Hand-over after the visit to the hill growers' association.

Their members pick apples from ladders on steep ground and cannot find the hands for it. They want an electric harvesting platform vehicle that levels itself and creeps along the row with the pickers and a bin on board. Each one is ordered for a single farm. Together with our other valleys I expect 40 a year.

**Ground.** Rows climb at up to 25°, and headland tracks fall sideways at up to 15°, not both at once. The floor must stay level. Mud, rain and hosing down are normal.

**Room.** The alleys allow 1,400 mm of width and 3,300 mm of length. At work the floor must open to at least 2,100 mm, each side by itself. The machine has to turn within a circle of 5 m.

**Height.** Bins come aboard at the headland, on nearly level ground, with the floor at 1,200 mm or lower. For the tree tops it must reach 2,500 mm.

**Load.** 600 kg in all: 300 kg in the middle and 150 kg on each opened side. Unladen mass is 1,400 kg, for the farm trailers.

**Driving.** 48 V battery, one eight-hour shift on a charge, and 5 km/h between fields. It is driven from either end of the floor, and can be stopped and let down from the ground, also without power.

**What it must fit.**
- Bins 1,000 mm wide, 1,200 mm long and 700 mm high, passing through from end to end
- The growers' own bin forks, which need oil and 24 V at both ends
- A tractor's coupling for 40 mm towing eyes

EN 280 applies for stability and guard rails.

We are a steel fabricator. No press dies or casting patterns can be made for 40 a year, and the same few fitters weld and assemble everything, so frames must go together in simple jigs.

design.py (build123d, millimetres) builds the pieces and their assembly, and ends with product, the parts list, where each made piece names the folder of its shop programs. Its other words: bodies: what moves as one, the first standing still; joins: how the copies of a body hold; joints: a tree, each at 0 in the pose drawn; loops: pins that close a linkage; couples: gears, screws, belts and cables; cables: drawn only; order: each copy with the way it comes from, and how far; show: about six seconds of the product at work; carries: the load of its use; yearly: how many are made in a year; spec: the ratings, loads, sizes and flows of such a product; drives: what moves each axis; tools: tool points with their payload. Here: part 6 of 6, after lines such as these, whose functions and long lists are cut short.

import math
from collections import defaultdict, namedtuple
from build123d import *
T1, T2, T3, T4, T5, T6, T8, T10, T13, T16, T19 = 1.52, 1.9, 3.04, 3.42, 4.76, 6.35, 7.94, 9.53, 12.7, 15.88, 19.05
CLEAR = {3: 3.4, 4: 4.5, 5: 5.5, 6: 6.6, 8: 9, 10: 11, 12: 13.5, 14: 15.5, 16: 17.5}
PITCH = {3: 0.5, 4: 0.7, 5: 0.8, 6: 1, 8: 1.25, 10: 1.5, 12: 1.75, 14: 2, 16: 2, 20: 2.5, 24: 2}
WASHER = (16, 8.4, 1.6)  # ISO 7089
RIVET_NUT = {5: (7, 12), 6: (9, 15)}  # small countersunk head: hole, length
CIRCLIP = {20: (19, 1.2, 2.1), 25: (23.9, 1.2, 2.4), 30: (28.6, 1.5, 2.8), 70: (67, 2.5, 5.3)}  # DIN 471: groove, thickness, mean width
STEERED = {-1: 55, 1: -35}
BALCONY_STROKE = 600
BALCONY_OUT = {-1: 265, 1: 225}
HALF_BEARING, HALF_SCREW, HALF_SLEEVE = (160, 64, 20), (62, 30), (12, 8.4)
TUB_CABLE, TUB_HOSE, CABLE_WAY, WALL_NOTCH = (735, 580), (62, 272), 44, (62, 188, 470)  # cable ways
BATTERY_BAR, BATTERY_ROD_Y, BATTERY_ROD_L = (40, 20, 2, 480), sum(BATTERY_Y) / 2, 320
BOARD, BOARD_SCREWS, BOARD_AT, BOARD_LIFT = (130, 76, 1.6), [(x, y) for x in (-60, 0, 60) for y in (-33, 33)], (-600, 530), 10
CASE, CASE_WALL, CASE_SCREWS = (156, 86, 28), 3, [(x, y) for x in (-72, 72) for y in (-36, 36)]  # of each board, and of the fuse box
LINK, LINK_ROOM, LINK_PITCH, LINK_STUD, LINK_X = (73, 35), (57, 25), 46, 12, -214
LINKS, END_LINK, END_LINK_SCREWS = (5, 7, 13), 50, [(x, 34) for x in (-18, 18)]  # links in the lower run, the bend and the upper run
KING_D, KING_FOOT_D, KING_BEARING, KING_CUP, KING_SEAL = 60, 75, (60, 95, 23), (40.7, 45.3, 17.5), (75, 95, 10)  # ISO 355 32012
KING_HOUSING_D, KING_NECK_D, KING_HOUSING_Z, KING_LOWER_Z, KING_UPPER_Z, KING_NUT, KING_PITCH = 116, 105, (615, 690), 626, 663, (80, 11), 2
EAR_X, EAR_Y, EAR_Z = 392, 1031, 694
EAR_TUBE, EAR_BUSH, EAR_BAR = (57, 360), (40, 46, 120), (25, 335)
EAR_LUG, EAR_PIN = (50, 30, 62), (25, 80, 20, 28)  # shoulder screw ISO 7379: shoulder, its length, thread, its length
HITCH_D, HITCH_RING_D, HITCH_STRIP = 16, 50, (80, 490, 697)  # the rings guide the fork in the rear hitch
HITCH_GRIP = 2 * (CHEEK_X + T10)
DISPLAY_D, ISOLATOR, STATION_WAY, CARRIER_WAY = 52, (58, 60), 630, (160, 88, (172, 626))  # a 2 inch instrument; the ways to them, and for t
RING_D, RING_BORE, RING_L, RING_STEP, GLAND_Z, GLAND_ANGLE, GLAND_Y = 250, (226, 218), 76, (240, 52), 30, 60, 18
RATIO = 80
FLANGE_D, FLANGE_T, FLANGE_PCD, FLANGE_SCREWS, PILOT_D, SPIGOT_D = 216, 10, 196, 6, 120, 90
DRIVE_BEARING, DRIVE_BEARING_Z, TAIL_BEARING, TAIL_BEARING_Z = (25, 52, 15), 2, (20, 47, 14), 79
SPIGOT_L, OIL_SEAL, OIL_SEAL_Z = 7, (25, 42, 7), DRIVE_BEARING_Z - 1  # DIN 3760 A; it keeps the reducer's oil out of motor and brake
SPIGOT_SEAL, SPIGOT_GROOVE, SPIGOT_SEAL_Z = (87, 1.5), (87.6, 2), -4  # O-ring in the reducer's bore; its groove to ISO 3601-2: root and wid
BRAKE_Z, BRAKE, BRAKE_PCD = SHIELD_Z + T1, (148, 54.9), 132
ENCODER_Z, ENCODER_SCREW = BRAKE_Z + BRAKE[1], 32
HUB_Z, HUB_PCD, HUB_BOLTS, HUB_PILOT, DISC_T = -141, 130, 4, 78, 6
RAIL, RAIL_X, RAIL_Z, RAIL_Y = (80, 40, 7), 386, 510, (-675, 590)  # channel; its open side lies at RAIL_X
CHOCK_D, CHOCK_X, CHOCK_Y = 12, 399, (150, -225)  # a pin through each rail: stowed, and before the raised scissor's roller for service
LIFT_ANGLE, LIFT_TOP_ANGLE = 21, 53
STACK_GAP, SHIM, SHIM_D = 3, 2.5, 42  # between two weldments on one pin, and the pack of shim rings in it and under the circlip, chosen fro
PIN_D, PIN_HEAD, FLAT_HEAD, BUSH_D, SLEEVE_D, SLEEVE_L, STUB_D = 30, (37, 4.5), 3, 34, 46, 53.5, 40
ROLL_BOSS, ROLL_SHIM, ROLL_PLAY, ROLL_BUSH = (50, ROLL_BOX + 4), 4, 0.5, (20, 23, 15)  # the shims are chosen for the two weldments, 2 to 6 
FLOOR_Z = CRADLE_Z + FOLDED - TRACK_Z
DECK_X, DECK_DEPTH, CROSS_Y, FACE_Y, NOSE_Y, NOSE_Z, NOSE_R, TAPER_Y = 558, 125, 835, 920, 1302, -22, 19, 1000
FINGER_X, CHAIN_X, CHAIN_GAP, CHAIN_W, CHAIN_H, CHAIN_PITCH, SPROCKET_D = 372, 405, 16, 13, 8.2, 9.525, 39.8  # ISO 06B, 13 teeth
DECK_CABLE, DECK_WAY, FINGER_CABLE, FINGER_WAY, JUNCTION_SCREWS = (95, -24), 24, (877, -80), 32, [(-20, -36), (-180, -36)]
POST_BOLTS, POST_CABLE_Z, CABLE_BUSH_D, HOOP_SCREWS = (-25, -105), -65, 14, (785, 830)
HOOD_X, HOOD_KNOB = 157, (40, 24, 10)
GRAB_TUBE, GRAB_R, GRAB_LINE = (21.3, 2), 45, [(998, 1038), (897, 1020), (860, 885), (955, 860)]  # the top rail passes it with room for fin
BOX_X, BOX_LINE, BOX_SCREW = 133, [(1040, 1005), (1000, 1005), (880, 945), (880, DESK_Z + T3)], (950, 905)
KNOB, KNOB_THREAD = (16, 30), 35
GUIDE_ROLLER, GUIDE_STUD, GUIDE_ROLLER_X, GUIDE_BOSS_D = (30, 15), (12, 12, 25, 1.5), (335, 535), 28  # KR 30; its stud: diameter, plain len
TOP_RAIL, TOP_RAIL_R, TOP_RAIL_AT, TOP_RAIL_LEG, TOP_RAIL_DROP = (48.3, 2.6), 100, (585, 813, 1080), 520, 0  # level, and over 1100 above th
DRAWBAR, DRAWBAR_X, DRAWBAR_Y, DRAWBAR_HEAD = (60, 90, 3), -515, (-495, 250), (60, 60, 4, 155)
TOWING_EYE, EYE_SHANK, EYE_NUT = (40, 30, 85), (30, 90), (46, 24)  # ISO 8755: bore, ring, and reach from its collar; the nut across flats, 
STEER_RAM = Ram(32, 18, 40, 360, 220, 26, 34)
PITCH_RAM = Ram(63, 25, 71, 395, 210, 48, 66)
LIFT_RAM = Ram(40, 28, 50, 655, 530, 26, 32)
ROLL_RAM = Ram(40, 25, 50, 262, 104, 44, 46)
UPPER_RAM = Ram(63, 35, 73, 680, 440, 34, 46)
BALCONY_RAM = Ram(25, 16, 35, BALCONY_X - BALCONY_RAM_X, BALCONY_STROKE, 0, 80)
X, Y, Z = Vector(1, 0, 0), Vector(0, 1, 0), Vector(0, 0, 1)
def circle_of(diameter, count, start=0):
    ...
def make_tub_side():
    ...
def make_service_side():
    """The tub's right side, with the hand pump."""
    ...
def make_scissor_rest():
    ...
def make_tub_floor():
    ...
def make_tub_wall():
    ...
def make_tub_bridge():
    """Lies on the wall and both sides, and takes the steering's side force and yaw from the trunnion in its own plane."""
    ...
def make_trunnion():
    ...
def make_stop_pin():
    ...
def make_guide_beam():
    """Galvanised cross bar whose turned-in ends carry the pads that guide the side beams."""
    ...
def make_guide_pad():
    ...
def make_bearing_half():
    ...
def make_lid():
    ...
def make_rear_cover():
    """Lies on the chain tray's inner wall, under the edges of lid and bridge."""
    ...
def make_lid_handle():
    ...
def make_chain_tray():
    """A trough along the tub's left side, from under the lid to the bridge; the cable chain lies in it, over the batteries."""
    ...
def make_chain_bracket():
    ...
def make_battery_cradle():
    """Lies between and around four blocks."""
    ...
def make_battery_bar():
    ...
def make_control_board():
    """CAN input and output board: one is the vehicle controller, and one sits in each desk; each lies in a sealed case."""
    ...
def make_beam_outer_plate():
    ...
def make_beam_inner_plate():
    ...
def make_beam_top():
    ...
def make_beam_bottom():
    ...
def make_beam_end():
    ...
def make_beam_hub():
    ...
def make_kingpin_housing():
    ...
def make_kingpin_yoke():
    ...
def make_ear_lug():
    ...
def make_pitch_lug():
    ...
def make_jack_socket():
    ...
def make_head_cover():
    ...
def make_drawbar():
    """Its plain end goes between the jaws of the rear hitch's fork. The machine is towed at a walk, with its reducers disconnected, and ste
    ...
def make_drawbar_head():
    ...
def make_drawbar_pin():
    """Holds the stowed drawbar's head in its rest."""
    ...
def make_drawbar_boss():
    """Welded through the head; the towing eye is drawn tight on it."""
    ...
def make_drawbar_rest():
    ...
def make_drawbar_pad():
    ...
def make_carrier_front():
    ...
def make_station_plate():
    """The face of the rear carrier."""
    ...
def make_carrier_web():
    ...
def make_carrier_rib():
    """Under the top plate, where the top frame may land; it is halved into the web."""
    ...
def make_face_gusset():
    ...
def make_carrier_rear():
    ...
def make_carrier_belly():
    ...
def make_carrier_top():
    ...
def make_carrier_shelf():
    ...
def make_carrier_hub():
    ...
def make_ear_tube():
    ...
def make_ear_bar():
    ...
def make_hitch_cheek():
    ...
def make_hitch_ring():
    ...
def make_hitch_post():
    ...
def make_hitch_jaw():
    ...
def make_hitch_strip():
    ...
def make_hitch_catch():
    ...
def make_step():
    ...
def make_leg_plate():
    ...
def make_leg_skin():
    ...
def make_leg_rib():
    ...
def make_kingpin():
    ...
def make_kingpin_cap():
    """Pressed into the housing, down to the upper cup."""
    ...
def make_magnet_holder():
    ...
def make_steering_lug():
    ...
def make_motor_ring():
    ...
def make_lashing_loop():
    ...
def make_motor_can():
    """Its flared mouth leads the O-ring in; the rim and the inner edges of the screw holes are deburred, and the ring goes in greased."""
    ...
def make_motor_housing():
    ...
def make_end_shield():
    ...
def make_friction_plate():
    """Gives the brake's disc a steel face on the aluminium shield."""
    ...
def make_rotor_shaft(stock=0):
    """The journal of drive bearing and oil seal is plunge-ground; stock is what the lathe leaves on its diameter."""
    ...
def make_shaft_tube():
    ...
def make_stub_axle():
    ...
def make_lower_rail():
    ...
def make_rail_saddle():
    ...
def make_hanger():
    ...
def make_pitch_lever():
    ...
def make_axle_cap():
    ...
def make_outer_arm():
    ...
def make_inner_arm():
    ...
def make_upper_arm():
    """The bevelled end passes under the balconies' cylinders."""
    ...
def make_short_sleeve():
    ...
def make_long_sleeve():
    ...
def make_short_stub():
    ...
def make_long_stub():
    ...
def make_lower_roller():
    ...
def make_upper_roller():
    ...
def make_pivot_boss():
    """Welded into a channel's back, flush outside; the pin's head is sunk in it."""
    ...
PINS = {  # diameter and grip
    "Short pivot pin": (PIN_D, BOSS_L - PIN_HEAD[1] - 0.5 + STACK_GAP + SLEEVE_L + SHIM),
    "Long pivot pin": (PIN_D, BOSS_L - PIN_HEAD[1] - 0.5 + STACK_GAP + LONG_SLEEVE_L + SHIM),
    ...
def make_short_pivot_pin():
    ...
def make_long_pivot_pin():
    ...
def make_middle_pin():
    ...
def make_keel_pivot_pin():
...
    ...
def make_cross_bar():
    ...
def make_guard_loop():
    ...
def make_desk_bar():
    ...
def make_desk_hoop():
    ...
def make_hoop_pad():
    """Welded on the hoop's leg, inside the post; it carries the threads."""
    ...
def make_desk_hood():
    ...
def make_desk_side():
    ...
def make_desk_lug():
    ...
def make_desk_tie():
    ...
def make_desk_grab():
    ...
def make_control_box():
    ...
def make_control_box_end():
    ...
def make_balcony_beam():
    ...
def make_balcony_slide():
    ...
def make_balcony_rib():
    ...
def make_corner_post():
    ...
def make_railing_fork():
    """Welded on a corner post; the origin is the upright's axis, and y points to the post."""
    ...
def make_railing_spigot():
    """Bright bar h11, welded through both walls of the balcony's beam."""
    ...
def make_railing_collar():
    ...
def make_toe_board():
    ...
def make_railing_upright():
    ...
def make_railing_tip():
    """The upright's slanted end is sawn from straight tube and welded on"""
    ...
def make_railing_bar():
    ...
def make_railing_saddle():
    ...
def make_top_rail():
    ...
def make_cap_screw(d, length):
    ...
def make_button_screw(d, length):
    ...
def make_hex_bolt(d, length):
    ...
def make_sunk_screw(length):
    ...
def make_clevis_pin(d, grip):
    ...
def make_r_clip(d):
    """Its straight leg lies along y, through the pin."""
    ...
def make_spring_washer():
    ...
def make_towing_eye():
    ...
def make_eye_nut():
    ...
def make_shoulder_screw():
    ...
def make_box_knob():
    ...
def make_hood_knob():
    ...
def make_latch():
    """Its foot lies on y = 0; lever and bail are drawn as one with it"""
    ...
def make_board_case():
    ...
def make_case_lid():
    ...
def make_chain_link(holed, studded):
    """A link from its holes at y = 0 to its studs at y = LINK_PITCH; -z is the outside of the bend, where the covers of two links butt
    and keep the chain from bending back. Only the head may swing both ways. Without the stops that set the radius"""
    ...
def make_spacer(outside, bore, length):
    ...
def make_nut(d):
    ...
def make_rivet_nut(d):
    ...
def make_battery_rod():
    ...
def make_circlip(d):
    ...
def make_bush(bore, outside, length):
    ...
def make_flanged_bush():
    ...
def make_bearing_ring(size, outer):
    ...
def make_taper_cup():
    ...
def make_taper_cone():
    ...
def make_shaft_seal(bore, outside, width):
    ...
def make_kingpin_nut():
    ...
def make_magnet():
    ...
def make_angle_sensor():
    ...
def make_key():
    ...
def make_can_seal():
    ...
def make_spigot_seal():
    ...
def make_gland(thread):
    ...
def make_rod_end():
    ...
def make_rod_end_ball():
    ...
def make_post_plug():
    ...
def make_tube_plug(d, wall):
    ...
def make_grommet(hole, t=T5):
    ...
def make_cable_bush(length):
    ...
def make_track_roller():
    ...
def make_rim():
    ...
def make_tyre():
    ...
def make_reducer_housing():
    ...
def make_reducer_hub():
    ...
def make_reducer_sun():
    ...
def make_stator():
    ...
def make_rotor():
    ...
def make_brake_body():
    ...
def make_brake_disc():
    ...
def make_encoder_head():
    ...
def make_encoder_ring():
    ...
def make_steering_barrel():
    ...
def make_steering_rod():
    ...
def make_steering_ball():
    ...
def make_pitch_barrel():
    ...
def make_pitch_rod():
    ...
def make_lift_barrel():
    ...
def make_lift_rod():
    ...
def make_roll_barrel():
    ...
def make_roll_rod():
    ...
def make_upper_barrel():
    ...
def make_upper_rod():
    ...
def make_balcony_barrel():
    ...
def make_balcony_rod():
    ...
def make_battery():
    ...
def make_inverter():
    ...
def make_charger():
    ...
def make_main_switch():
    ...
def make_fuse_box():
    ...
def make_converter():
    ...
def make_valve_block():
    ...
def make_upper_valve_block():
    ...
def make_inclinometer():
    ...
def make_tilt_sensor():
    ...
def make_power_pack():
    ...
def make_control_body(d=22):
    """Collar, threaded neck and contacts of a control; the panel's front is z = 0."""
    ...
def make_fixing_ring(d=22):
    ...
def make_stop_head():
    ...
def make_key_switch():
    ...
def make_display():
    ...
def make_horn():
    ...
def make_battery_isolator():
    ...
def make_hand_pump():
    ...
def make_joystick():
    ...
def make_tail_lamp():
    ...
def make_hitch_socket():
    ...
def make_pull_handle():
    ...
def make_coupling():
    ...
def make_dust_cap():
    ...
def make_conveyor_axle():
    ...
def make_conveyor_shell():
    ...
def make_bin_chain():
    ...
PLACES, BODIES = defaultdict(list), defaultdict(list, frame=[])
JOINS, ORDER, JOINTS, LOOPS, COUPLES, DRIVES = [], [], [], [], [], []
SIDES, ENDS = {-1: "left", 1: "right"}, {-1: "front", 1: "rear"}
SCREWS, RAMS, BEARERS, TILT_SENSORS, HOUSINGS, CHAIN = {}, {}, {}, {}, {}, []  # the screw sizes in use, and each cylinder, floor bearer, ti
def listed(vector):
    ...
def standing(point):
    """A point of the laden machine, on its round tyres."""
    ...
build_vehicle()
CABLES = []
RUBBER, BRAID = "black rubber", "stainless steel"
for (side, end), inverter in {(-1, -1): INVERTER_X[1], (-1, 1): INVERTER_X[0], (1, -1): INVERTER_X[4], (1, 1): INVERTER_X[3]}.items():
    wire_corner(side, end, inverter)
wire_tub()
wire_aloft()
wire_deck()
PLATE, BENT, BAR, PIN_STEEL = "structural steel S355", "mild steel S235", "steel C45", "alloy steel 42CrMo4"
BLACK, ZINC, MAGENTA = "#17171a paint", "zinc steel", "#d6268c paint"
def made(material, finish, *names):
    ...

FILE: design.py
def bought(name, material, finish, grams, **words):
    """grams: for each piece of the unit; None if it weighs what its shape does."""
    return {piece: {"bought": name, "material": material, "finish": finish, **({"grams": g} if g else {}), **words} for piece, g in grams.items()}


def thread(d, start, end, male=False, pitch=None):
    return {"male": male, "d": d, "pitch": pitch or PITCH[d], "from": listed(start), "to": listed(end)}


def cylinder_pieces(kind, ram, ends, grams):
    name = f"hydraulic cylinder {ram.bore}/{ram.rod} x {ram.stroke}, double acting, 200 bar, {ends}"
    return bought(name, BAR, BLACK, {f"{kind} barrel": grams[0]}) | bought(name, BAR, "chrome", dict(zip((f"{kind} rod", f"{kind} ball"), grams[1:])))


PIECES = {
    **made(PLATE, BLACK, "Tub side", "Service side", "Tub wall", "Tub bridge", "Battery cradle", "Trunnion", "Stop pin", "Beam outer plate", "Beam inner plate", "Beam end", "Beam hub", "Kingpin housing", "Ear lug", "Pitch lug",
           "Kingpin yoke", "Jack socket", "Axle cap", "Edge tube", "Sill", "Top channel", "Roll plate", "Roll boss", "Roll lug", "Painted pivot boss", "Deck track", "Deck side", "Deck cross", "Finger plate", "Finger bottom", "Stringer",
           "Chain stringer", "Chain rail", "Face block", "Face plate", "Post doubler", "Short guide boss", "Long guide boss", "Balcony cylinder lug", "Track tie", "Drawbar pad",
           "Cradle end", "Cradle lever", "Left cradle rail", "Right cradle rail", "Keel beam", "Keel plate", "Roll cap", "Roll belly", "Roll gusset", "Chock holder", "Scissor rest", "Landing foot"),
    **made(BENT, BLACK, "Tub floor", "Beam top", "Beam bottom", "Drawbar rest", "Desk bar", "Desk hoop", "Desk hood", "Desk side", "Desk lug", "Desk grab", "Desk loop", "Hoop pad",
           "Desk tie", "Return tray"),
    **made(BENT, "#2e2f35 paint", "Top rail"),
    **made(BENT, "#45474f paint", "Lid", "Lid handle"),
    **made(BENT, "#d2d4d6 paint", "Control box", "Control box end"),
    **made(BENT, MAGENTA, "Railing upright", "Railing tip", "Railing bar", "Railing saddle"),
    **made(PLATE, ZINC, "Head cover", "Drawbar", "Drawbar head", "Drawbar pin", "Drawbar boss", "Carrier front", "Station plate", "Carrier rear", "Carrier web", "Carrier rib", "Carrier top", "Carrier shelf", "Carrier hub",
           "Ear tube", "Hitch cheek", "Hitch catch", "Hitch ring", "Hitch strip", "Hitch post", "Hitch jaw", "Step", "Leg rib", "Steering lug", "Motor ring", "Shaft tube", "Lower rail", "Rail saddle", "Hanger",
           "Corner post", "Railing fork", "Outer arm", "Inner arm", "Upper arm", "Short sleeve", "Long sleeve", "Short stub", "Long stub", "Pivot boss", "Front cross tube", "Rear cross tube", "Upper cross tube",
           "Lift lug", "Upper yoke", "Upper lug", "Roller keeper", "Leg plate", "Leg skin", "Balcony beam", "Balcony slide", "Balcony rib", "Railing spigot"),
    **made(BENT, ZINC, "Guide beam", "Battery bar", "Carrier belly", "Lashing loop", "Post", "Crush sleeve", "Cross bar", "Guard loop", "Post tab", "Railing collar", "Face gusset", "Chain bracket"),
    **made("stainless steel 304", "stainless steel", "Friction plate"),
    **made(PIN_STEEL, ZINC, "Stub axle", "Kingpin", "Ear bar", "Lower roller", "Upper roller", *PINS),
    **made(PIN_STEEL, BLACK, "Pitch lever"),
    **made(PIN_STEEL, "steel", "Rotor shaft"),
    **made("aluminium 6061-T6", "aluminium", "Motor housing", "End shield", "Magnet holder"),
    **made("aluminium 5052-H32", "aluminium", "Motor can", *PANELS),
    **made("aluminium 5052-H32", "#45474f paint", "Rear cover", "Chain tray"),
    **made("aluminium 5052-H32", BLACK, "Toe board"),
    **made("acetal (POM)", "black plastic", "Guide pad", "Bearing half", "Kingpin cap"),
    **made("HDPE", "black plastic", "Chain guide", "Sill strip"),
    **made("FR4", "green", "Control board"),

    **{piece: {"bought": f"{dict(Cap='ISO4762', Button='ISO7380', Hex='ISO4017', Sunk='ISO10642')[kind.split()[0]]} M{d}x{length}", "finish": ZINC} for piece, (kind, d, length) in SCREWS.items()},
    **{f"Nut M{d}": {"bought": f"ISO10511 M{d}"} for d in (3, 8)},  # all other screws go in with thread locker
    **{f"Rivet nut M{d}": {"bought": f"blind rivet nut M{d}, small countersunk head, sheet 0.5-3, steel", "material": BENT, "finish": ZINC, "threads": [thread(d, Z * (-length / 2), Z * -length)]}
       for d, (_, length) in RIVET_NUT.items()},
    "Washer M8": {"bought": "ISO7089 M8"},
    "Battery rod": {"bought": f"ROD M8x{BATTERY_ROD_L}"},
    "Can seal": {"bought": f"ORING {RING_STEP[0] - 5}x3"},
    "Spigot seal": {"bought": "ORING {}x{}".format(*SPIGOT_SEAL)},
    **{f"{place} bearing {ring}": {"bought": f"BEARING {size}"} for place, size in (("Drive", 6205), ("Tail", 6204)) for ring in ("inner", "outer")},
    **{f"Circlip {d}": {"bought": f"shaft circlip DIN 471 {d} x {t}, groove {groove} x {t + 0.1:.1f}", "material": "spring steel", "finish": "blackened steel", "flexible": True}
       for d, (groove, t, _) in CIRCLIP.items()},
    **{piece: {"bought": f"wrapped composite bush {piece[5:]}", "material": "phosphor bronze", "finish": "bronze"} for piece in PLACES if piece.startswith("Bush ")},
    **bought("flanged composite bush 30 x 34 x 16", "phosphor bronze", "bronze", {"Roll bush": None}),
    **bought("tapered roller bearing 32012, 60 x 95 x 23", "bearing steel 100Cr6", "steel", {"Kingpin cup": 200, "Kingpin cone": 390}),
    **bought("rotary shaft seal 75 x 95 x 10, type A, nbr", "rubber NBR", "black rubber", {"Kingpin seal": None}),
    **bought("rotary shaft seal {} x {} x {}, type A, fkm".format(*OIL_SEAL), "rubber FKM", "black rubber", {"Oil seal": None}),
    **bought("self-locking shaft nut KM12, M60 x 2", BAR, "steel", {"Kingpin nut": None}, threads=[thread(KING_D, Z * 0, Z * KING_NUT[1], pitch=KING_PITCH)]),
    **bought("diametric magnet 10 x 3", BAR, "nickel", {"Magnet": 2}),
    **bought("absolute magnetic angle sensor, 5 V, 0.1 W, two channels", "PA6-GF30", "black plastic", {"Angle sensor": 40}),
    **bought("parallel key DIN6885 A 6 x 6 x 20, steel C45", BAR, "steel", {"Key": None}),
    **bought("sealed board case 156 x 86 x 28, IP67, with brass inserts M3", "PC", "#d2d4d6 plastic", {"Board case": None},
             threads=[thread(3, (x, y, z), (x, y, to)) for spots, z, to in ((CASE_SCREWS, 0, 10), (CASE_SCREWS, CASE[2], CASE[2] - 10), (BOARD_SCREWS, BOARD_LIFT, BOARD_LIFT - 7)) for x, y in spots]),
    **bought("lid for the board case, IP67, with gasket and ten cable glands", "PC", "#d2d4d6 plastic", {"Case lid": None}),
    **bought("wave spring washer 46 x 40 x 0.5, four waves, 3 high when free, 120 N at 2, preloads a bearing 6204", "spring steel", "blackened steel", {"Spring washer": None}, flexible=True),

    **bought(f"shim rings DIN 988 {PIN_D} x {SHIM_D}, a pack of {SHIM} mm", "spring steel", "steel", {"Pivot shim": None}),
    **bought(f"shim rings DIN 988 {PIN_D} x {SHIM_D}, a pack of {ROLL_SHIM} mm", "spring steel", "steel", {"Roll shim": None}),
    **bought(f"clevis pin ISO 2341 B {HITCH_D} x {HITCH_GRIP + 10:.0f}, hardened", PIN_STEEL, ZINC, {"Hitch pin": None}),
    **bought(f"drop pin ISO 2341 A {CHOCK_D} x {RAIL[0] + 10}, hardened, with lanyard", PIN_STEEL, ZINC, {"Chock pin": None}),
    **bought(f"R-clip for a pin of {HITCH_D}", "spring steel", ZINC, {"Hitch clip": None}, flexible=True),
    **bought(f"cable chain, pitch {LINK_PITCH}, inside 57 x 25, bend radius 63 one way, self-supporting, {sum(LINKS)} covered links with end brackets", "PA6-GF30", "black plastic", {"Chain foot": None, "Chain link": None, "Chain head": None}),
    **bought("pull handle M16 x 1.5 for Bowden cables, returned by a spring", "PA6", "#d8201c plastic", {"Pull handle": 60}, threads=[thread(16, Z * 0, Z * (-T8 - 8), True, 1.5)]),
    **bought("toggle latch with wire bail", BENT, ZINC, {"Latch": 60}),
    **bought("star knob 40 with stud M6 x 10", "PA6", "black plastic", {"Hood knob": 18}, threads=[thread(6, Z * 0, Z * -HOOD_KNOB[2], True)]),
    **bought("aluminium spacer 12 x 6.6 x 24", "aluminium 6061-T6", BLACK, {"Box spacer": None}),
    **bought("knurled knob with stud M6 x 35", "PA6", "black plastic", {"Box knob": 14}, threads=[thread(6, Z * 0, Z * -KNOB_THREAD, True)]),
    **bought("steel spacer 12 x 8.4 x 20", BENT, ZINC, {"Bearing sleeve": None}),
    **{f"{place} grommet": {"bought": f"open rubber grommet for a hole of {d} in {t:.0f} mm plate", "material": "rubber EPDM", "finish": RUBBER}
       for place, d, t in (("Tub", CABLE_WAY, T4), ("Large", CABLE_WAY, T5), ("Finger", FINGER_WAY, T5), ("Deck", DECK_WAY, T10))},
    **{f"{place} bush": {"bought": f"cable bush for a hole of {CABLE_BUSH_D}, {length} long", "material": "PA6", "finish": "black plastic"} for place, length in (("Post", 19), ("Hoop", 5))},
    **bought("ring terminal M5 for the earth wire", "copper", "steel", {"Earth tag": None}),
    **bought("tube end plug, domed, for tube 21.3 x 2", "LDPE", "black plastic", {"Grab plug": 2}),
    **bought("conduit gland M25 x 1.5 with O-ring, IP68", "brass C360", "nickel", {"Gland": 55}, threads=[thread(25, Z * 0, Z * -9, True, 1.5)]),
    **bought("rod end M24 x 2, male, right-hand, bore 25, 68 kN", BAR, ZINC, {"Rod end": 481}, threads=[thread(24, Z * (EAR_BAR[1] - EAR_X), Z * -94, True)]),
    **bought("rod end M24 x 2, male, right-hand, bore 25, 68 kN", "bearing steel 100Cr6", "chrome", {"Rod end ball": None}),
    **bought("shoulder screw ISO 7379 25 x 80, M20", PIN_STEEL, ZINC, {"Ear screw": None}, threads=[thread(20, Z * -EAR_PIN[1], Z * -(EAR_PIN[1] + EAR_PIN[3]), True)]),
    **bought("cam follower KR 30, stud 12 x 25 with M12 x 1.5", "bearing steel 100Cr6", "steel", {"Track roller": None}, threads=[thread(12, Z * -GUIDE_STUD[1], Z * -GUIDE_STUD[2], True, GUIDE_STUD[3])]),
    **bought("ribbed insert for box section 40 x 30 x 2.5", "LDPE", "black plastic", {"Post plug": 6}),
    **bought("tube end plug, domed, for tube 48.3 x 2.6", "LDPE", "#2e2f35 plastic", {"Rail plug": 10}),
    **bought("wheel 8.50 x 12, 4 x 130, with tyre 23 x 10.50-12, 6 ply", BENT, BLACK, {"Rim": 6500}),
    **bought("wheel 8.50 x 12, 4 x 130, with tyre 23 x 10.50-12, 6 ply", "rubber", "#2b2b2e rubber", {"Tyre": 9500}),
    **bought(REDUCER := f"planetary wheel reducer {RATIO}:1, 1200 N m, 1800 N m peak, with wheel bearings, cassette seal, and a disconnect under the hub cap for towing", "ductile iron", BLACK, {"Reducer": 9000},
             threads=[thread(10, (x, y, -T10), (x, y, -T10 - 14)) for x, y in circle_of(FLANGE_PCD, FLANGE_SCREWS)]),
    **bought(REDUCER, BAR, ZINC, {"Reducer hub": 7500}, threads=[thread(14, (x, y, HUB_Z), (x, y, HUB_Z + 26), pitch=2) for x, y in circle_of(HUB_PCD, HUB_BOLTS)]),
    **bought(REDUCER, "case-hardening steel 16MnCr5", "steel", {"Reducer sun": None}),
    **bought(MOTOR := "frameless motor 150 x 40, 48 V, 2000 W, 14 N m, 22 N m peak, up to 4500 rpm in field weakening, with temperature sensor", "electrical steel M400-50A", "copper", {"Stator": 3400}),
    **bought(MOTOR, "electrical steel M400-50A", "steel", {"Rotor": 1600}),
    **bought(SPRING_BRAKE := "holding brake, closed by springs, 20 N m, 24 V, 40 W, keyed hub 20", BAR, "blackened steel", {"Brake": 3900},
             threads=[thread(3, (s * ENCODER_SCREW, 0, BRAKE[1]), (s * ENCODER_SCREW, 0, BRAKE[1] - 9)) for s in (-1, 1)]),
    **bought(SPRING_BRAKE, BAR, "steel", {"Brake disc": 330}),
    **bought("magnetic ring encoder, bore 20, 5 V, 0.3 W, sine and cosine", "PA6-GF30", "black plastic", {"Encoder": 35, "Encoder ring": 25}),
    **cylinder_pieces("Steering", STEER_RAM, "ball eyes", (1600, 1000, None)),
    **cylinder_pieces("Pitch", PITCH_RAM, "forks, hose-burst valves", (4100, 2300)),
    **cylinder_pieces("Lift", LIFT_RAM, "bushed eyes, load-holding valve with pressure sensor and a lowering lever for a Bowden cable", (4400, 3300)),
    **cylinder_pieces("Roll", ROLL_RAM, "forks, load-holding valve with pressure sensors", (2000, 1400)),
    **cylinder_pieces("Upper", UPPER_RAM, "bushed eyes, load-holding valve with pressure sensor and a lowering lever for a Bowden cable", (8700, 6500)),
    **cylinder_pieces("Balcony", BALCONY_RAM, "tapped ends, position sensor", (2800, 1400)),
    **bought("lithium iron phosphate battery block 6.4 V 200 Ah, 250 A, 244 x 190 x 275, with heater, management system for eight in series, lifting handles and insulated pole screws", "PP", "#3a3c40 plastic", {"Battery": 12500}),
    **bought("motor inverter 48 V, 150 A peak, CAN, with brake output, IP67", "aluminium A380", "aluminium", {"Inverter": 1700}),
    **bought("on-board charger 230 V to 48 V, 30 A, for lithium iron phosphate, isolated, with mains fuse, IP67", "aluminium A380", "aluminium", {"Charger": 4000}),
    **bought("main contactor box 48 V, 300 A, with 250 A fuse and two fused branches ahead of the contactor, IP67", "PA6-GF30", "black plastic", {"Main switch": 1500}),
    **bought("converter 48 V to 24 V, 600 W, fused, IP67", "aluminium A380", "aluminium", {"Converter": 1500}),
    **bought("fuse and relay box 24 V, 30 A, with stop relay and eight blade fuses, IP67", "PA6-GF30", "black plastic", {"Fuse box": 450}, threads=[thread(3, (x, y, 0), (x, y, 10)) for x, y in CASE_SCREWS]),
    **bought("hydraulic valve block, 7 sections, 24 V, 200 bar, CAN, with load-holding valves, flow divider, sensor inputs and a port for a hand pump, IP67", "aluminium 6061-T6", "aluminium", {"Valve block": 7000}),
    **bought("hydraulic valve block, 4 sections, 24 V, 200 bar, CAN, with section relief valves and sensor inputs, IP67", "aluminium 6061-T6", "aluminium", {"Upper valve block": 1400}),
    **bought("junction box with CAN driver for two 24 V motors and two sensor inputs, fused, IP67", "aluminium A380", "black paint", {"Junction box": 400}),
    **bought("two-axis inclinometer, 24 V, 1 W, CAN, IP67", "aluminium A380", "black paint", {"Inclinometer": 350}),
    **bought("tilt sensor, 24 V, 0.5 W, CAN, IP67", "PA6-GF30", "black plastic", {"Tilt sensor": 50}),
    **bought("hydraulic power pack 48 V, 3600 W, 9 l/min at 200 bar, with relief valve, filter and 6 l tank", BENT, "#3a3c40 paint", {"Power pack": 21000}),
    **bought(STOP := "red mushroom stop switch, 22 mm hole, 24 V, two break contacts, IP67", "PA6", "#e8c21a plastic", {"Stop button": 45}, threads=[thread(22, Z * 0, Z * -16, True, 1.5)]),
    **bought(STOP, "PA6", "#d8201c plastic", {"Stop head": 12}),
    **bought("push button 22 mm, 24 V, 1 NO", "PA6", "black plastic", {"Push button": 30}, threads=[thread(22, Z * 0, Z * -16, True, 1.5)]),
    **bought("key selector for a 22 mm hole, 48 V, four positions, IP65", "PA6", "black plastic", {"Key switch": 60}, threads=[thread(22, Z * 0, Z * -16, True, 1.5)]),
    **bought("panel inlet 230 V, 16 A, two poles and earth, with screw cap, IP68", "PA6 V0", "black plastic", {"Charging inlet": 70}, threads=[thread(39, Z * 0, Z * -16, True, 1.5)]),
    **bought("round CAN display 52 mm, 24 V, 2 W, with battery gauge, red warning lamp, buzzer, four inputs and a horn output, IP67", "PA6", "black plastic", {"Display": 110},
             threads=[thread(DISPLAY_D, Z * 0, Z * -16, True, 1.5)]),
    **bought("fixing ring M52 x 1.5", "PA6", "black plastic", {"Display ring": None}, threads=[thread(DISPLAY_D, Z * 0, Z * 6, pitch=1.5)]),
    **bought("panel horn for a 22 mm hole, 24 V, 1 W, 105 dB, IP67", "PA6", "black plastic", {"Horn": 30}, threads=[thread(22, Z * 0, Z * -16, True, 1.5)]),
    **bought("battery isolator switch 48 V, 300 A, with 300 A fuse, for a padlock, IP67", "PA6-GF30", "#d8201c plastic", {"Battery isolator": 450}, threads=[thread(39, Z * -T8, Z * 10, True, 1.5)]),
    **bought("hydraulic hand pump, 12 cm3 a stroke, 200 bar, with relief valve, lever and selector valve", "aluminium 6061-T6", "black paint", {"Hand pump": 2200}),
    **bought("LED tail lamp 24 V, 3 W, clear lens, IP67", "PC", "#e4e6e8 plastic", {"Tail lamp": 120}),
    **bought("towing eye 40 ISO 8755, with a shank M30 x 2", BAR, ZINC, {"Towing eye": None}, threads=[thread(30, Z * (2 - DRAWBAR_HEAD[1]), Z * -EYE_SHANK[1], True, 2)]),
    **bought("lock nut M30 x 2", BAR, ZINC, {"Eye nut": None}, threads=[thread(30, Z * 0, Z * EYE_NUT[1], pitch=2)]),
    **bought("fixing ring M22 x 1.5", "PA6", "black plastic", {"Button ring": None}, threads=[thread(22, Z * 0, Z * 6, pitch=1.5)]),
    **bought("two-axis Hall joystick, 5 V, centred by springs", "PA6", "black plastic", {"Joystick": 110}, threads=[thread(39, Z * 0, Z * -16, True, 1.5)]),
    **bought("fixing ring M39 x 1.5", "PA6", "black plastic", {"Large ring": None}, threads=[thread(39, Z * 0, Z * 6, pitch=1.5)]),
    **bought("trailer socket ISO 1724, seven poles, 24 V", "aluminium A380", "aluminium", {"Hitch socket": 160}, threads=[thread(25, Z * 0, Z * -T8, True, 1.5)]),
    **bought("hydraulic quick coupling, M16 x 1.5", BAR, ZINC, {"Coupling": None}, threads=[thread(16, Z * 0, Z * -T8, True, 1.5)]),
    **bought("dust cap for quick coupling", "TPE", "#d8201c plastic", {"Dust cap": None}),
    **bought("roller chain ISO 06B, 558 links, with connecting link", BAR, "blackened steel", {"Bin chain": 2200}),
}
for kind, name, grams in (("Nose roller", "conveyor roller 46 x 176 with sprocket 06B", (600, 500)), ("Drum motor", "drum motor 46 x 176, 24 V, 50 W, geared, with sprocket 06B", (900, 500))):
    half = (DECK_X - FINGER_X) / 2 - T5
    PIECES |= bought(name, BAR, ZINC, {f"{kind} axle": grams[0]}, threads=[thread(10, Z * s * half, Z * s * (half - 18)) for s in (-1, 1)]) | bought(name, BAR, ZINC, {f"{kind} shell": grams[1]})
PIECES["Balcony barrel"]["threads"] = [thread(10, Z * 0, Z * 12)]
PIECES["Balcony rod"]["threads"] = [thread(10, Z * BALCONY_RAM.closed, Z * (BALCONY_RAM.closed - 24))]


def copies(piece, shape):
    return [place * shape for place in PLACES[piece]]


if __name__ == "__main__":
    assembly = Compound(children=[
        *copies("Tub floor", make_tub_floor()),  # Tub floor
        *copies("Tub side", make_tub_side()),  # Tub side
        *copies("Service side", make_service_side()),  # Service side
        *copies("Scissor rest", make_scissor_rest()),  # Scissor rest
        *copies("Tub wall", make_tub_wall()),  # Tub wall
        *copies("Tub bridge", make_tub_bridge()),  # Tub bridge
        *copies("Battery cradle", make_battery_cradle()),  # Battery cradle
        *copies("Trunnion", make_trunnion()),  # Trunnion
        *copies("Stop pin", make_stop_pin()),  # Stop pin
        *copies("Guide beam", make_guide_beam()),  # Guide beam
        *copies("Guide pad", make_guide_pad()),  # Guide pad
        *copies("Control board", make_control_board()),  # Control board
        *copies("Bearing half", make_bearing_half()),  # Bearing half
        *copies("Battery bar", make_battery_bar()),  # Battery bar
        *copies("Lid", make_lid()),  # Lid
        *copies("Rear cover", make_rear_cover()),  # Rear cover
        *copies("Lid handle", make_lid_handle()),  # Lid handle
        *copies("Chain tray", make_chain_tray()),  # Chain tray
        *copies("Chain bracket", make_chain_bracket()),  # Chain bracket
        *copies("Shaft tube", make_shaft_tube()),  # Shaft tube
        *copies("Stub axle", make_stub_axle()),  # Stub axle
        *copies("Hanger", make_hanger()),  # Hanger
        *copies("Rail saddle", make_rail_saddle()),  # Rail saddle
        *copies("Lower rail", make_lower_rail()),  # Lower rail
        *copies("Pivot boss", make_pivot_boss()),  # Pivot boss
        *copies("Front cross tube", make_front_cross_tube()),  # Front cross tube
        *copies("Outer arm", make_outer_arm()),  # Outer arm
        *copies("Short sleeve", make_short_sleeve()),  # Short sleeve
        *copies("Short stub", make_short_stub()),  # Short stub
        *copies("Lift lug", make_lift_lug()),  # Lift lug
        *copies("Lower roller", make_lower_roller()),  # Lower roller
        *copies("Rear cross tube", make_rear_cross_tube()),  # Rear cross tube
        *copies("Inner arm", make_inner_arm()),  # Inner arm
        *copies("Long sleeve", make_long_sleeve()),  # Long sleeve
        *copies("Long stub", make_long_stub()),  # Long stub
        *copies("Middle pin", make_middle_pin()),  # Middle pin
        *copies("Short pivot pin", make_short_pivot_pin()),  # Short pivot pin
        *copies("Lift foot pin", make_lift_foot_pin()),  # Lift foot pin
        *copies("Lift eye pin", make_lift_eye_pin()),  # Lift eye pin
        *copies("Beam bottom", make_beam_bottom()),  # Beam bottom
        *copies("Kingpin housing", make_kingpin_housing()),  # Kingpin housing
        *copies("Kingpin yoke", make_kingpin_yoke()),  # Kingpin yoke
        *copies("Jack socket", make_jack_socket()),  # Jack socket
        *copies("Beam inner plate", make_beam_inner_plate()),  # Beam inner plate
        *copies("Beam outer plate", make_beam_outer_plate()),  # Beam outer plate
        *copies("Beam top", make_beam_top()),  # Beam top
        *copies("Beam hub", make_beam_hub()),  # Beam hub
        *copies("Pitch lug", make_pitch_lug()),  # Pitch lug
        *copies("Beam end", make_beam_end()),  # Beam end
        *copies("Ear lug", make_ear_lug()),  # Ear lug
        *copies("Drawbar pad", make_drawbar_pad()),  # Drawbar pad
        *copies("Drawbar rest", make_drawbar_rest()),  # Drawbar rest
        *copies("Pitch lever", make_pitch_lever()),  # Pitch lever
        *copies("Axle cap", make_axle_cap()),  # Axle cap
        *copies("Cylinder pin", make_cylinder_pin()),  # Cylinder pin
        *copies("Pitch pin", make_pitch_pin()),  # Pitch pin
        *copies("Carrier rear", make_carrier_rear()),  # Carrier rear
        *copies("Carrier hub", make_carrier_hub()),  # Carrier hub
        *copies("Carrier belly", make_carrier_belly()),  # Carrier belly
        *copies("Carrier front", make_carrier_front()),  # Carrier front
        *copies("Station plate", make_station_plate()),  # Station plate
        *copies("Carrier web", make_carrier_web()),  # Carrier web
        *copies("Carrier rib", make_carrier_rib()),  # Carrier rib
        *copies("Face gusset", make_face_gusset()),  # Face gusset
        *copies("Carrier shelf", make_carrier_shelf()),  # Carrier shelf
        *copies("Ear tube", make_ear_tube()),  # Ear tube
        *copies("Carrier top", make_carrier_top()),  # Carrier top
        *copies("Step", make_step()),  # Step
        *copies("Hitch cheek", make_hitch_cheek()),  # Hitch cheek
        *copies("Hitch ring", make_hitch_ring()),  # Hitch ring
        *copies("Hitch post", make_hitch_post()),  # Hitch post
        *copies("Hitch jaw", make_hitch_jaw()),  # Hitch jaw
        *copies("Hitch strip", make_hitch_strip()),  # Hitch strip
        *copies("Hitch catch", make_hitch_catch()),  # Hitch catch
        *copies("Ear bar", make_ear_bar()),  # Ear bar
        *copies("Leg plate", make_leg_plate()),  # Leg plate
        *copies("Motor ring", make_motor_ring()),  # Motor ring
        *copies("Leg rib", make_leg_rib()),  # Leg rib
        *copies("Leg skin", make_leg_skin()),  # Leg skin
        *copies("Kingpin", make_kingpin()),  # Kingpin
        *copies("Kingpin cap", make_kingpin_cap()),  # Kingpin cap
        *copies("Magnet holder", make_magnet_holder()),  # Magnet holder
        *copies("Steering lug", make_steering_lug()),  # Steering lug
        *copies("Lashing loop", make_lashing_loop()),  # Lashing loop
        *copies("Motor housing", make_motor_housing()),  # Motor housing
        *copies("Rotor shaft", make_rotor_shaft()),  # Rotor shaft
        *copies("End shield", make_end_shield()),  # End shield
        *copies("Friction plate", make_friction_plate()),  # Friction plate
        *copies("Motor can", make_motor_can()),  # Motor can
        *copies("Head cover", make_head_cover()),  # Head cover
        *copies("Drawbar", make_drawbar()),  # Drawbar
        *copies("Drawbar head", make_drawbar_head()),  # Drawbar head
        *copies("Drawbar pin", make_drawbar_pin()),  # Drawbar pin
        *copies("Drawbar boss", make_drawbar_boss()),  # Drawbar boss
        *copies("Top channel", make_top_channel()),  # Top channel
        *copies("Painted pivot boss", make_pivot_boss()),  # Painted pivot boss
        *copies("Roll plate", make_roll_plate()),  # Roll plate
        *copies("Roll cap", make_roll_cap()),  # Roll cap
        *copies("Roll belly", make_roll_belly()),  # Roll belly
        *copies("Roll gusset", make_roll_gusset()),  # Roll gusset
        *copies("Landing foot", make_landing_foot()),  # Landing foot
        *copies("Roll boss", make_roll_boss()),  # Roll boss
        *copies("Roll lug", make_roll_lug()),  # Roll lug
        *copies("Cradle end", make_cradle_end()),  # Cradle end
        *copies("Keel beam", make_keel_beam()),  # Keel beam
        *copies("Cradle lever", make_cradle_lever()),  # Cradle lever
        *copies("Keel plate", make_keel_plate()),  # Keel plate
        *copies("Left cradle rail", make_left_cradle_rail()),  # Left cradle rail
        *copies("Right cradle rail", make_right_cradle_rail()),  # Right cradle rail
        *copies("Upper yoke", make_upper_yoke()),  # Upper yoke
        *copies("Upper lug", make_upper_lug()),  # Upper lug
        *copies("Upper arm", make_upper_arm()),  # Upper arm
        *copies("Upper cross tube", make_upper_cross_tube()),  # Upper cross tube
        *copies("Upper roller", make_upper_roller()),  # Upper roller
        *copies("Keel pivot pin", make_keel_pivot_pin()),  # Keel pivot pin
        *copies("Roller keeper", make_roller_keeper()),  # Roller keeper
        *copies("Chock holder", make_chock_holder()),  # Chock holder
        *copies("Upper foot pin", make_upper_foot_pin()),  # Upper foot pin
        *copies("Upper eye pin", make_upper_eye_pin()),  # Upper eye pin
        *copies("Roll pin", make_roll_pin()),  # Roll pin
        *copies("Deck cross", make_deck_cross()),  # Deck cross
        *copies("Stringer", make_stringer()),  # Stringer
        *copies("Deck track", make_deck_track()),  # Deck track
        *copies("Balcony cylinder lug", make_balcony_cylinder_lug()),  # Balcony cylinder lug
        *copies("Chain stringer", make_chain_stringer()),  # Chain stringer
        *copies("Chain rail", make_chain_rail()),  # Chain rail
        *copies("Chain guide", make_chain_guide()),  # Chain guide
        *copies("Return tray", make_return_tray()),  # Return tray
        *copies("Edge tube", make_edge_tube()),  # Edge tube
        *copies("Sill", make_sill()),  # Sill
        *copies("Sill strip", make_sill_strip()),  # Sill strip
        *copies("Deck side", make_deck_side()),  # Deck side
        *copies("Long guide boss", make_long_guide_boss()),  # Long guide boss
        *copies("Short guide boss", make_short_guide_boss()),  # Short guide boss
        *copies("Track tie", make_track_tie()),  # Track tie
        *copies("Finger plate", make_finger_plate()),  # Finger plate
        *copies("Post doubler", make_post_doubler()),  # Post doubler
        *copies("Finger bottom", make_finger_bottom()),  # Finger bottom
        *copies("Face block", make_face_block()),  # Face block
        *copies("Long pivot pin", make_long_pivot_pin()),  # Long pivot pin
        *copies("Balcony beam", make_balcony_beam()),  # Balcony beam
        *copies("Crush sleeve", make_crush_sleeve()),  # Crush sleeve
        *copies("Balcony rib", make_balcony_rib()),  # Balcony rib
        *copies("Balcony slide", make_balcony_slide()),  # Balcony slide
        *copies("Railing spigot", make_railing_spigot()),  # Railing spigot
        *copies("Railing collar", make_railing_collar()),  # Railing collar
        *copies("Corner post", make_corner_post()),  # Corner post
        *copies("Railing fork", make_railing_fork()),  # Railing fork
        *copies("Balcony floor", make_balcony_floor()),  # Balcony floor
        *copies("Toe board", make_toe_board()),  # Toe board
        *copies("Railing upright", make_railing_upright()),  # Railing upright
        *copies("Railing bar", make_railing_bar()),  # Railing bar
        *copies("Railing tip", make_railing_tip()),  # Railing tip
        *copies("Railing saddle", make_railing_saddle()),  # Railing saddle
        *copies("Top rail", make_top_rail()),  # Top rail
        *copies("Face plate", make_face_plate()),  # Face plate
        *copies("Cross bar", make_cross_bar()),  # Cross bar
        *copies("Post", make_post()),  # Post
        *copies("Post tab", make_post_tab()),  # Post tab
        *copies("Guard loop", make_guard_loop()),  # Guard loop
        *copies("Desk bar", make_desk_bar()),  # Desk bar
        *copies("Desk hood", make_desk_hood()),  # Desk hood
        *copies("Desk hoop", make_desk_hoop()),  # Desk hoop
        *copies("Desk side", make_desk_side()),  # Desk side
        *copies("Desk lug", make_desk_lug()),  # Desk lug
        *copies("Desk tie", make_desk_tie()),  # Desk tie
        *copies("Desk grab", make_desk_grab()),  # Desk grab
        *copies("Hoop pad", make_hoop_pad()),  # Hoop pad
        *copies("Desk loop", make_lashing_loop()),  # Desk loop
        *copies("Control box", make_control_box()),  # Control box
        *copies("Control box end", make_control_box_end()),  # Control box end
        *copies("Middle floor", make_middle_floor()),  # Middle floor
        *copies("Side floor", make_side_floor()),  # Side floor
        *copies("Finger floor", make_finger_floor()),  # Finger floor
        *copies("Converter", make_converter()),  # Converter
        *copies("Valve block", make_valve_block()),  # Valve block
        *copies("Large grommet", make_grommet(CABLE_WAY)),  # Large grommet
        *copies("Tub grommet", make_grommet(CABLE_WAY, T4)),  # Tub grommet
        *copies("Tilt sensor", make_tilt_sensor()),  # Tilt sensor
        *copies("Earth tag", make_spacer(10, 5.3, 1)),  # Earth tag
        *copies("Board case", make_board_case()),  # Board case
        *copies("Case lid", make_case_lid()),  # Case lid
        *copies("Fuse box", make_fuse_box()),  # Fuse box
        *copies("Main switch", make_main_switch()),  # Main switch
        *copies("Inverter", make_inverter()),  # Inverter
        *copies("Charger", make_charger()),  # Charger
        *copies("Power pack", make_power_pack()),  # Power pack
        *copies("Nut M8", make_nut(8)),  # Nut M8
        *copies("Bearing sleeve", make_spacer(*HALF_SLEEVE, HALF_BEARING[2])),  # Bearing sleeve
        *copies("Washer M8", make_spacer(*WASHER)),  # Washer M8
        *copies("Battery", make_battery()),  # Battery
        *copies("Battery rod", make_battery_rod()),  # Battery rod
        *copies("Stop button", make_control_body()),  # Stop button
        *copies("Stop head", make_stop_head()),  # Stop head
        *copies("Button ring", make_fixing_ring()),  # Button ring
        *copies("Key switch", make_key_switch()),  # Key switch
        *copies("Display", make_display()),  # Display
        *copies("Display ring", make_fixing_ring(DISPLAY_D)),  # Display ring
        *copies("Horn", make_horn()),  # Horn
        *copies("Battery isolator", make_battery_isolator()),  # Battery isolator
        *copies("Hand pump", make_hand_pump()),  # Hand pump
        *copies("Tail lamp", make_tail_lamp()),  # Tail lamp
        *copies("Charging inlet", make_control_body(39)),  # Charging inlet
        *copies("Large ring", make_fixing_ring(39)),  # Large ring
        *copies("Bush 30 x 34 x 25", make_bush(30, 34, 25)),  # Bush 30 x 34 x 25
        *copies("Circlip 30", make_circlip(30)),  # Circlip 30
        *copies("Lift barrel", make_lift_barrel()),  # Lift barrel
        *copies("Lift rod", make_lift_rod()),  # Lift rod
        *copies("Circlip 25", make_circlip(25)),  # Circlip 25
        *copies("Chock pin", make_clevis_pin(CHOCK_D, RAIL[0])),  # Chock pin
        *copies("Chain foot", make_chain_link(holed=False, studded=True)),  # Chain foot
        *copies("Chain link", make_chain_link(holed=True, studded=True)),  # Chain link
        *copies("Chain head", make_chain_link(holed=True, studded=False)),  # Chain head
        *copies("Bush 85 x 90 x 40", make_bush(85, 90, 40)),  # Bush 85 x 90 x 40
        *copies("Bush 25 x 28 x 19", make_bush(25, 28, 19)),  # Bush 25 x 28 x 19
        *copies("Bush 70 x 75 x 30", make_bush(70, 75, 30)),  # Bush 70 x 75 x 30
        *copies("Bush 20 x 23 x 15", make_bush(20, 23, 15)),  # Bush 20 x 23 x 15
        *copies("Kingpin cup", make_taper_cup()),  # Kingpin cup
        *copies("Kingpin cone", make_taper_cone()),  # Kingpin cone
        *copies("Kingpin seal", make_shaft_seal(*KING_SEAL)),  # Kingpin seal
        *copies("Pitch barrel", make_pitch_barrel()),  # Pitch barrel
        *copies("Pitch rod", make_pitch_rod()),  # Pitch rod
        *copies("Circlip 20", make_circlip(20)),  # Circlip 20
        *copies("Bush 40 x 46 x 120", make_bush(40, 46, 120)),  # Bush 40 x 46 x 120
        *copies("Hitch socket", make_hitch_socket()),  # Hitch socket
        *copies("Pull handle", make_pull_handle()),  # Pull handle
        *copies("Coupling", make_coupling()),  # Coupling
        *copies("Dust cap", make_dust_cap()),  # Dust cap
        *copies("Rod end", make_rod_end()),  # Rod end
        *copies("Rod end ball", make_rod_end_ball()),  # Rod end ball
        *copies("Steering barrel", make_steering_barrel()),  # Steering barrel
        *copies("Steering rod", make_steering_rod()),  # Steering rod
        *copies("Steering ball", make_steering_ball()),  # Steering ball
        *copies("Circlip 70", make_circlip(70)),  # Circlip 70
        *copies("Hitch pin", make_clevis_pin(HITCH_D, HITCH_GRIP)),  # Hitch pin
        *copies("Towing eye", make_towing_eye()),  # Towing eye
        *copies("Eye nut", make_eye_nut()),  # Eye nut
        *copies("Hitch clip", make_r_clip(HITCH_D)),  # Hitch clip
        *copies("Ear screw", make_shoulder_screw()),  # Ear screw
        *copies("Magnet", make_magnet()),  # Magnet
        *copies("Reducer", make_reducer_housing()),  # Reducer
        *copies("Reducer hub", make_reducer_hub()),  # Reducer hub
        *copies("Reducer sun", make_reducer_sun()),  # Reducer sun

        *copies("Drive bearing outer", make_bearing_ring(DRIVE_BEARING, outer=True)),  # Drive bearing outer
        *copies("Drive bearing inner", make_bearing_ring(DRIVE_BEARING, outer=False)),  # Drive bearing inner
        *copies("Stator", make_stator()),  # Stator
        *copies("Rotor", make_rotor()),  # Rotor
        *copies("Spring washer", make_spring_washer()),  # Spring washer
        *copies("Key", make_key()),  # Key
        *copies("Tail bearing outer", make_bearing_ring(TAIL_BEARING, outer=True)),  # Tail bearing outer
        *copies("Tail bearing inner", make_bearing_ring(TAIL_BEARING, outer=False)),  # Tail bearing inner
        *copies("Brake", make_brake_body()),  # Brake
        *copies("Brake disc", make_brake_disc()),  # Brake disc
        *copies("Encoder", make_encoder_head()),  # Encoder
        *copies("Encoder ring", make_encoder_ring()),  # Encoder ring
        *copies("Can seal", make_can_seal()),  # Can seal
        *copies("Oil seal", make_shaft_seal(*OIL_SEAL)),  # Oil seal
        *copies("Spigot seal", make_spigot_seal()),  # Spigot seal
        *copies("Gland", make_gland(9)),  # Gland
        *copies("Rim", make_rim()),  # Rim
        *copies("Tyre", make_tyre()),  # Tyre
        *copies("Kingpin nut", make_kingpin_nut()),  # Kingpin nut
        *copies("Angle sensor", make_angle_sensor()),  # Angle sensor
        *copies("Nut M3", make_nut(3)),  # Nut M3
        *copies("Upper valve block", make_upper_valve_block()),  # Upper valve block
        *copies("Inclinometer", make_inclinometer()),  # Inclinometer
        *copies("Roll bush", make_flanged_bush()),  # Roll bush
        *copies("Roll shim", make_spacer(SHIM_D, PIN_D + 0.1, ROLL_SHIM)),  # Roll shim
        *copies("Pivot shim", make_spacer(SHIM_D, PIN_D + 0.1, SHIM)),  # Pivot shim
        *copies("Upper barrel", make_upper_barrel()),  # Upper barrel
        *copies("Upper rod", make_upper_rod()),  # Upper rod
        *copies("Roll barrel", make_roll_barrel()),  # Roll barrel
        *copies("Roll rod", make_roll_rod()),  # Roll rod
        *copies("Deck grommet", make_grommet(DECK_WAY, T10)),  # Deck grommet
        *copies("Junction box", make_inclinometer()),  # Junction box
        *copies("Finger grommet", make_grommet(FINGER_WAY)),  # Finger grommet
        *copies("Track roller", make_track_roller()),  # Track roller
        *copies("Balcony barrel", make_balcony_barrel()),  # Balcony barrel
        *copies("Balcony rod", make_balcony_rod()),  # Balcony rod
        *copies("Post plug", make_post_plug()),  # Post plug
        *copies("Latch", make_latch()),  # Latch
        *copies("Rivet nut M6", make_rivet_nut(6)),  # Rivet nut M6
        *copies("Rivet nut M5", make_rivet_nut(5)),  # Rivet nut M5
        *copies("Rail plug", make_tube_plug(*TOP_RAIL)),  # Rail plug
        *copies("Nose roller axle", make_conveyor_axle()),  # Nose roller axle
        *copies("Nose roller shell", make_conveyor_shell()),  # Nose roller shell
        *copies("Drum motor axle", make_conveyor_axle()),  # Drum motor axle
        *copies("Drum motor shell", make_conveyor_shell()),  # Drum motor shell
        *copies("Bin chain", make_bin_chain()),  # Bin chain
        *copies("Post bush", make_cable_bush(19)),  # Post bush
        *copies("Grab plug", make_tube_plug(*GRAB_TUBE)),  # Grab plug
        *copies("Hoop bush", make_cable_bush(5)),  # Hoop bush
        *copies("Joystick", make_joystick()),  # Joystick
        *copies("Push button", make_control_body()),  # Push button
        *copies("Box spacer", make_spacer(12, CLEAR[6], HOOD_X - BOX_X)),  # Box spacer
        *copies("Box knob", make_box_knob()),  # Box knob
        *copies("Hood knob", make_hood_knob()),  # Hood knob
        *copies("Button screw M5x8", make_button_screw(5, 8)),  # Button screw M5x8
        *copies("Button screw M5x10", make_button_screw(5, 10)),  # Button screw M5x10
        *copies("Button screw M5x16", make_button_screw(5, 16)),  # Button screw M5x16
        *copies("Button screw M6x10", make_button_screw(6, 10)),  # Button screw M6x10
        *copies("Button screw M6x20", make_button_screw(6, 20)),  # Button screw M6x20
        *copies("Button screw M6x25", make_button_screw(6, 25)),  # Button screw M6x25
        *copies("Button screw M8x16", make_button_screw(8, 16)),  # Button screw M8x16
        *copies("Button screw M8x20", make_button_screw(8, 20)),  # Button screw M8x20
        *copies("Button screw M10x20", make_button_screw(10, 20)),  # Button screw M10x20
        *copies("Cap screw M3x6", make_cap_screw(3, 6)),  # Cap screw M3x6
        *copies("Cap screw M3x10", make_cap_screw(3, 10)),  # Cap screw M3x10
        *copies("Cap screw M3x16", make_cap_screw(3, 16)),  # Cap screw M3x16
        *copies("Cap screw M4x8", make_cap_screw(4, 8)),  # Cap screw M4x8
        *copies("Cap screw M4x16", make_cap_screw(4, 16)),  # Cap screw M4x16
        *copies("Cap screw M5x6", make_cap_screw(5, 6)),  # Cap screw M5x6
        *copies("Cap screw M5x10", make_cap_screw(5, 10)),  # Cap screw M5x10
        *copies("Cap screw M6x12", make_cap_screw(6, 12)),  # Cap screw M6x12
        *copies("Cap screw M6x16", make_cap_screw(6, 16)),  # Cap screw M6x16
        *copies("Cap screw M6x25", make_cap_screw(6, 25)),  # Cap screw M6x25
        *copies("Cap screw M6x70", make_cap_screw(6, 70)),  # Cap screw M6x70
        *copies("Cap screw M8x12", make_cap_screw(8, 12)),  # Cap screw M8x12
        *copies("Cap screw M8x16", make_cap_screw(8, 16)),  # Cap screw M8x16
        *copies("Cap screw M8x20", make_cap_screw(8, 20)),  # Cap screw M8x20
        *copies("Cap screw M8x40", make_cap_screw(8, 40)),  # Cap screw M8x40
        *copies("Cap screw M10x20", make_cap_screw(10, 20)),  # Cap screw M10x20
        *copies("Cap screw M10x30", make_cap_screw(10, 30)),  # Cap screw M10x30
        *copies("Cap screw M10x50", make_cap_screw(10, 50)),  # Cap screw M10x50
        *copies("Cap screw M10x60", make_cap_screw(10, 60)),  # Cap screw M10x60
        *copies("Hex bolt M10x20", make_hex_bolt(10, 20)),  # Hex bolt M10x20
        *copies("Hex bolt M10x55", make_hex_bolt(10, 55)),  # Hex bolt M10x55
        *copies("Hex bolt M14x30", make_hex_bolt(14, 30)),  # Hex bolt M14x30
        *copies("Hex bolt M16x35", make_hex_bolt(16, 35)),  # Hex bolt M16x35
        *copies("Hex bolt M16x65", make_hex_bolt(16, 65)),  # Hex bolt M16x65
        *copies("Hex bolt M16x70", make_hex_bolt(16, 70)),  # Hex bolt M16x70
        *copies("Sunk screw M5x12", make_sunk_screw(12)),  # Sunk screw M5x12
        *copies("Sunk screw M5x20", make_sunk_screw(20)),  # Sunk screw M5x20
    ])

PAYLOAD_KG, BALCONY_KG = 600, 150
RAISED = LIFT_TOP_ANGLE - LIFT_ANGLE
RESTING_LINKS = (1, 2, *range(sum(LINKS[:2]) + 2, sum(LINKS) + 1))  # its weight keeps the cable chain's first links down, and its upper run on its stops


def pose(seconds, straight=0, run=0, lift=0, upper=0, pitch=0, roll=0, wide=0, chains=0):
    move = {"lift": lift, "upper lift": upper, "pitch": pitch, "roll": roll, "left beam": 0}
    move |= {f"link {k}": 0 for k in RESTING_LINKS}
    for side, hand in SIDES.items():
        move |= {f"{hand} balcony": wide * (BALCONY_STROKE - BALCONY_OUT[side]), f"{hand} chain": chains}
        for end in ENDS.values():
            move |= {f"{end} {hand} steering": -straight * STEERED[side], f"{end} {hand} wheel": run}
    return {"move": move, "seconds": seconds}


product = {
    "name": "Electric slope-levelling orchard platform",
    "yearly": 40,
    "pieces": PIECES,
    "bodies": BODIES,
    "joins": JOINS,  # MAG welds: butt welds in the bevels of pitch shaft and kingpins, ground flush, else fillets; a seam against which a hub, lever or cover lies is dressed flush
    "joints": JOINTS,
    "loops": LOOPS,
    "couples": COUPLES,
    "drives": DRIVES,
    "tools": [{"on": "Middle floor-1", "at": standing(Z * round(FLOOR_Z)), "payload_kg": PAYLOAD_KG}],
    "carries": [{"on": ["Middle floor-1", "Middle floor-2"], "newtons": 10 * (PAYLOAD_KG - 2 * BALCONY_KG)},
                *[{"on": [f"Balcony floor-{k}"], "newtons": 10 * BALCONY_KG} for k in (1, 2)]],
    # 48 V, 250 A: eight 6.4 V blocks in series, through the fuse and contactor of the main switch, to five inverters. Two fused branches ahead of the contactor serve charger and converter.
    #   The pack's middle link runs through the battery isolator and its 300 A fuse: opened at the ground station, it leaves nothing supplied, whatever the contactor does.
    # 230 V, 8 A: from the inlet at the ground station to the charger, which gives 30 A by a 12 mm cable; the inlet's earth also goes to a screw of its own in the tub.
    # 24 V, 25 A: the converter, switched on by the key, by a 10 mm cable to the fuse box. No load current passes a control board.
    #   Always on, 3 A fuse: the three control boards (1.5 A at most, with the coils), the sensors, displays and horn, and the electronics of valve blocks and junction box.
    #   The two tail lamps have a 1 A fuse, and a 4 mm cable each through the side beams.
    #   Behind the stop relay: the main valve block's solenoids (10 A fuse, 10 mm cable), the upper valve block's solenoids (5 A) and the drum motors (10 A), both by
    #   2.5 mm2 cores of the 12 mm trunk cable in the cable chain, and the two hitch sockets (5 A each).
    # 5 V, 0.5 A: a regulator on each control board, for the angle sensors, joysticks and buttons. Each inverter makes its encoder's 5 V.
    # Stop loop, in series, on cores of its own: +24 V, S0, the ground station's button, S1, the front desk's, S2, the rear desk's, S3, the coils of contactor and stop relay.
    #   The board in the tub gives each desk a socket of its own, out and back; a desk's board only leads those two cores to its button. Any one button, or a broken cable,
    #   drops both coils: inverters, solenoids and drum motors lose their supply, the brakes close, and the load-holding valves keep the deck where it is.
    # The key chooses off, ground station, front desk or rear desk; only that place commands, and all three stop buttons stay live.
    # Displays, one in each desk (a bus socket of its board) and one at the ground station (7 mm bus cable from the main valve block): they show the chosen function and the charge,
    #   and warn of overload and slope by lamp and buzzer. The ground station's also reads the key and the two buttons that raise and lower the deck, and sounds the horn.
    # Wheel motors: an inverter each, 80 A rated and 125 A peak in the phases, 48 A at most from the battery, by a 16 mm cable through side beam, head and wheel loop.
    # Brakes (24 V, 1.7 A) and encoders: the brake output and encoder input of that inverter, by the braided cable beside it.
    # Power pack: the fifth inverter, 85 A, by a 16 mm cable; the controller keeps the sum under 250 A. Its oil goes to the main valve block (four steerings, pitch, lift,
    #   couplings), and by two hoses in the cable chain to the upper valve block (roll, upper lift, balconies). Every cylinder has a hose on each port.
    #   The pitch cylinders are joined behind one pair of load-holding valves, so that the side beams can rock while the pitch is held.
    # Without power, the two pull handles of the ground station let the lower and the upper scissor down: Bowden cables open the lowering valves on their cylinders.
    #   On a slope the lower scissor then lands on steel. The hand pump, by its selector, runs the pitch either way, or raises the lower scissor off lid and cover.
    # Steering angle sensors: four input sockets of the board in the tub, by 5 mm cables through the side beams.
    # The tub's inclinometer reads the ground's slope along and across the machine, the cradle's the deck's, and the two tilt sensors both lift heights; all are on the bus.
    # The load: from the pressure sensors of both lift cylinders (inputs of the main valve block), which carry all of it even with the upper scissor folded, and of the upper
    #   cylinder. Its moment: from those of the roll cylinders (inputs of the upper valve block). The balconies' reach: from the sensors in their cylinders (inputs of the junction box).
    # The controller allows pitch and speed by height, stops lifting at 110% of the load, and limits height and reach by the slope across the machine:
    #   to 5 degrees nothing; to 10 degrees the floor to 1800, or the downhill balcony in; to 17 degrees the lower scissor to 21 degrees, and the floor to 1300,
    #   or to 1750 with the downhill balcony in. With 150 kg on that balcony, and the hand force and wind of EN 280, 0.2 kN m or more is then left against tipping.
    #   It lifts the floor to 1100 before the roll passes 12 degrees, so that the deck clears the heads however the side beams rock.
    # The cradle's inclinometer, junction box and desk boards: the trunk cable; each desk a 7 mm cable. Drum motors: the junction box, 2 A each and 4 A peak, by 6 mm cables in the rear fingers.
    # Joystick and buttons (enable, and two that choose the function): the input sockets of their desk's board.
    # Cables and hoses are drawn without their plugs, unions and ties
    "cables": CABLES,
    "order": ORDER,
    "show": [
        pose(1.2, straight=1, run=120),
        pose(1.5, straight=1, run=360, lift=RAISED, wide=1),
        pose(1.2, straight=1, run=360, lift=RAISED, wide=1, pitch=20, roll=10),
        pose(1.5, straight=1, run=360, lift=RAISED, wide=1, upper=58, chains=720),
        pose(1.6, run=360, chains=720),
    ],
    "spec": {"grams": 1400000, "volts": 48},
}
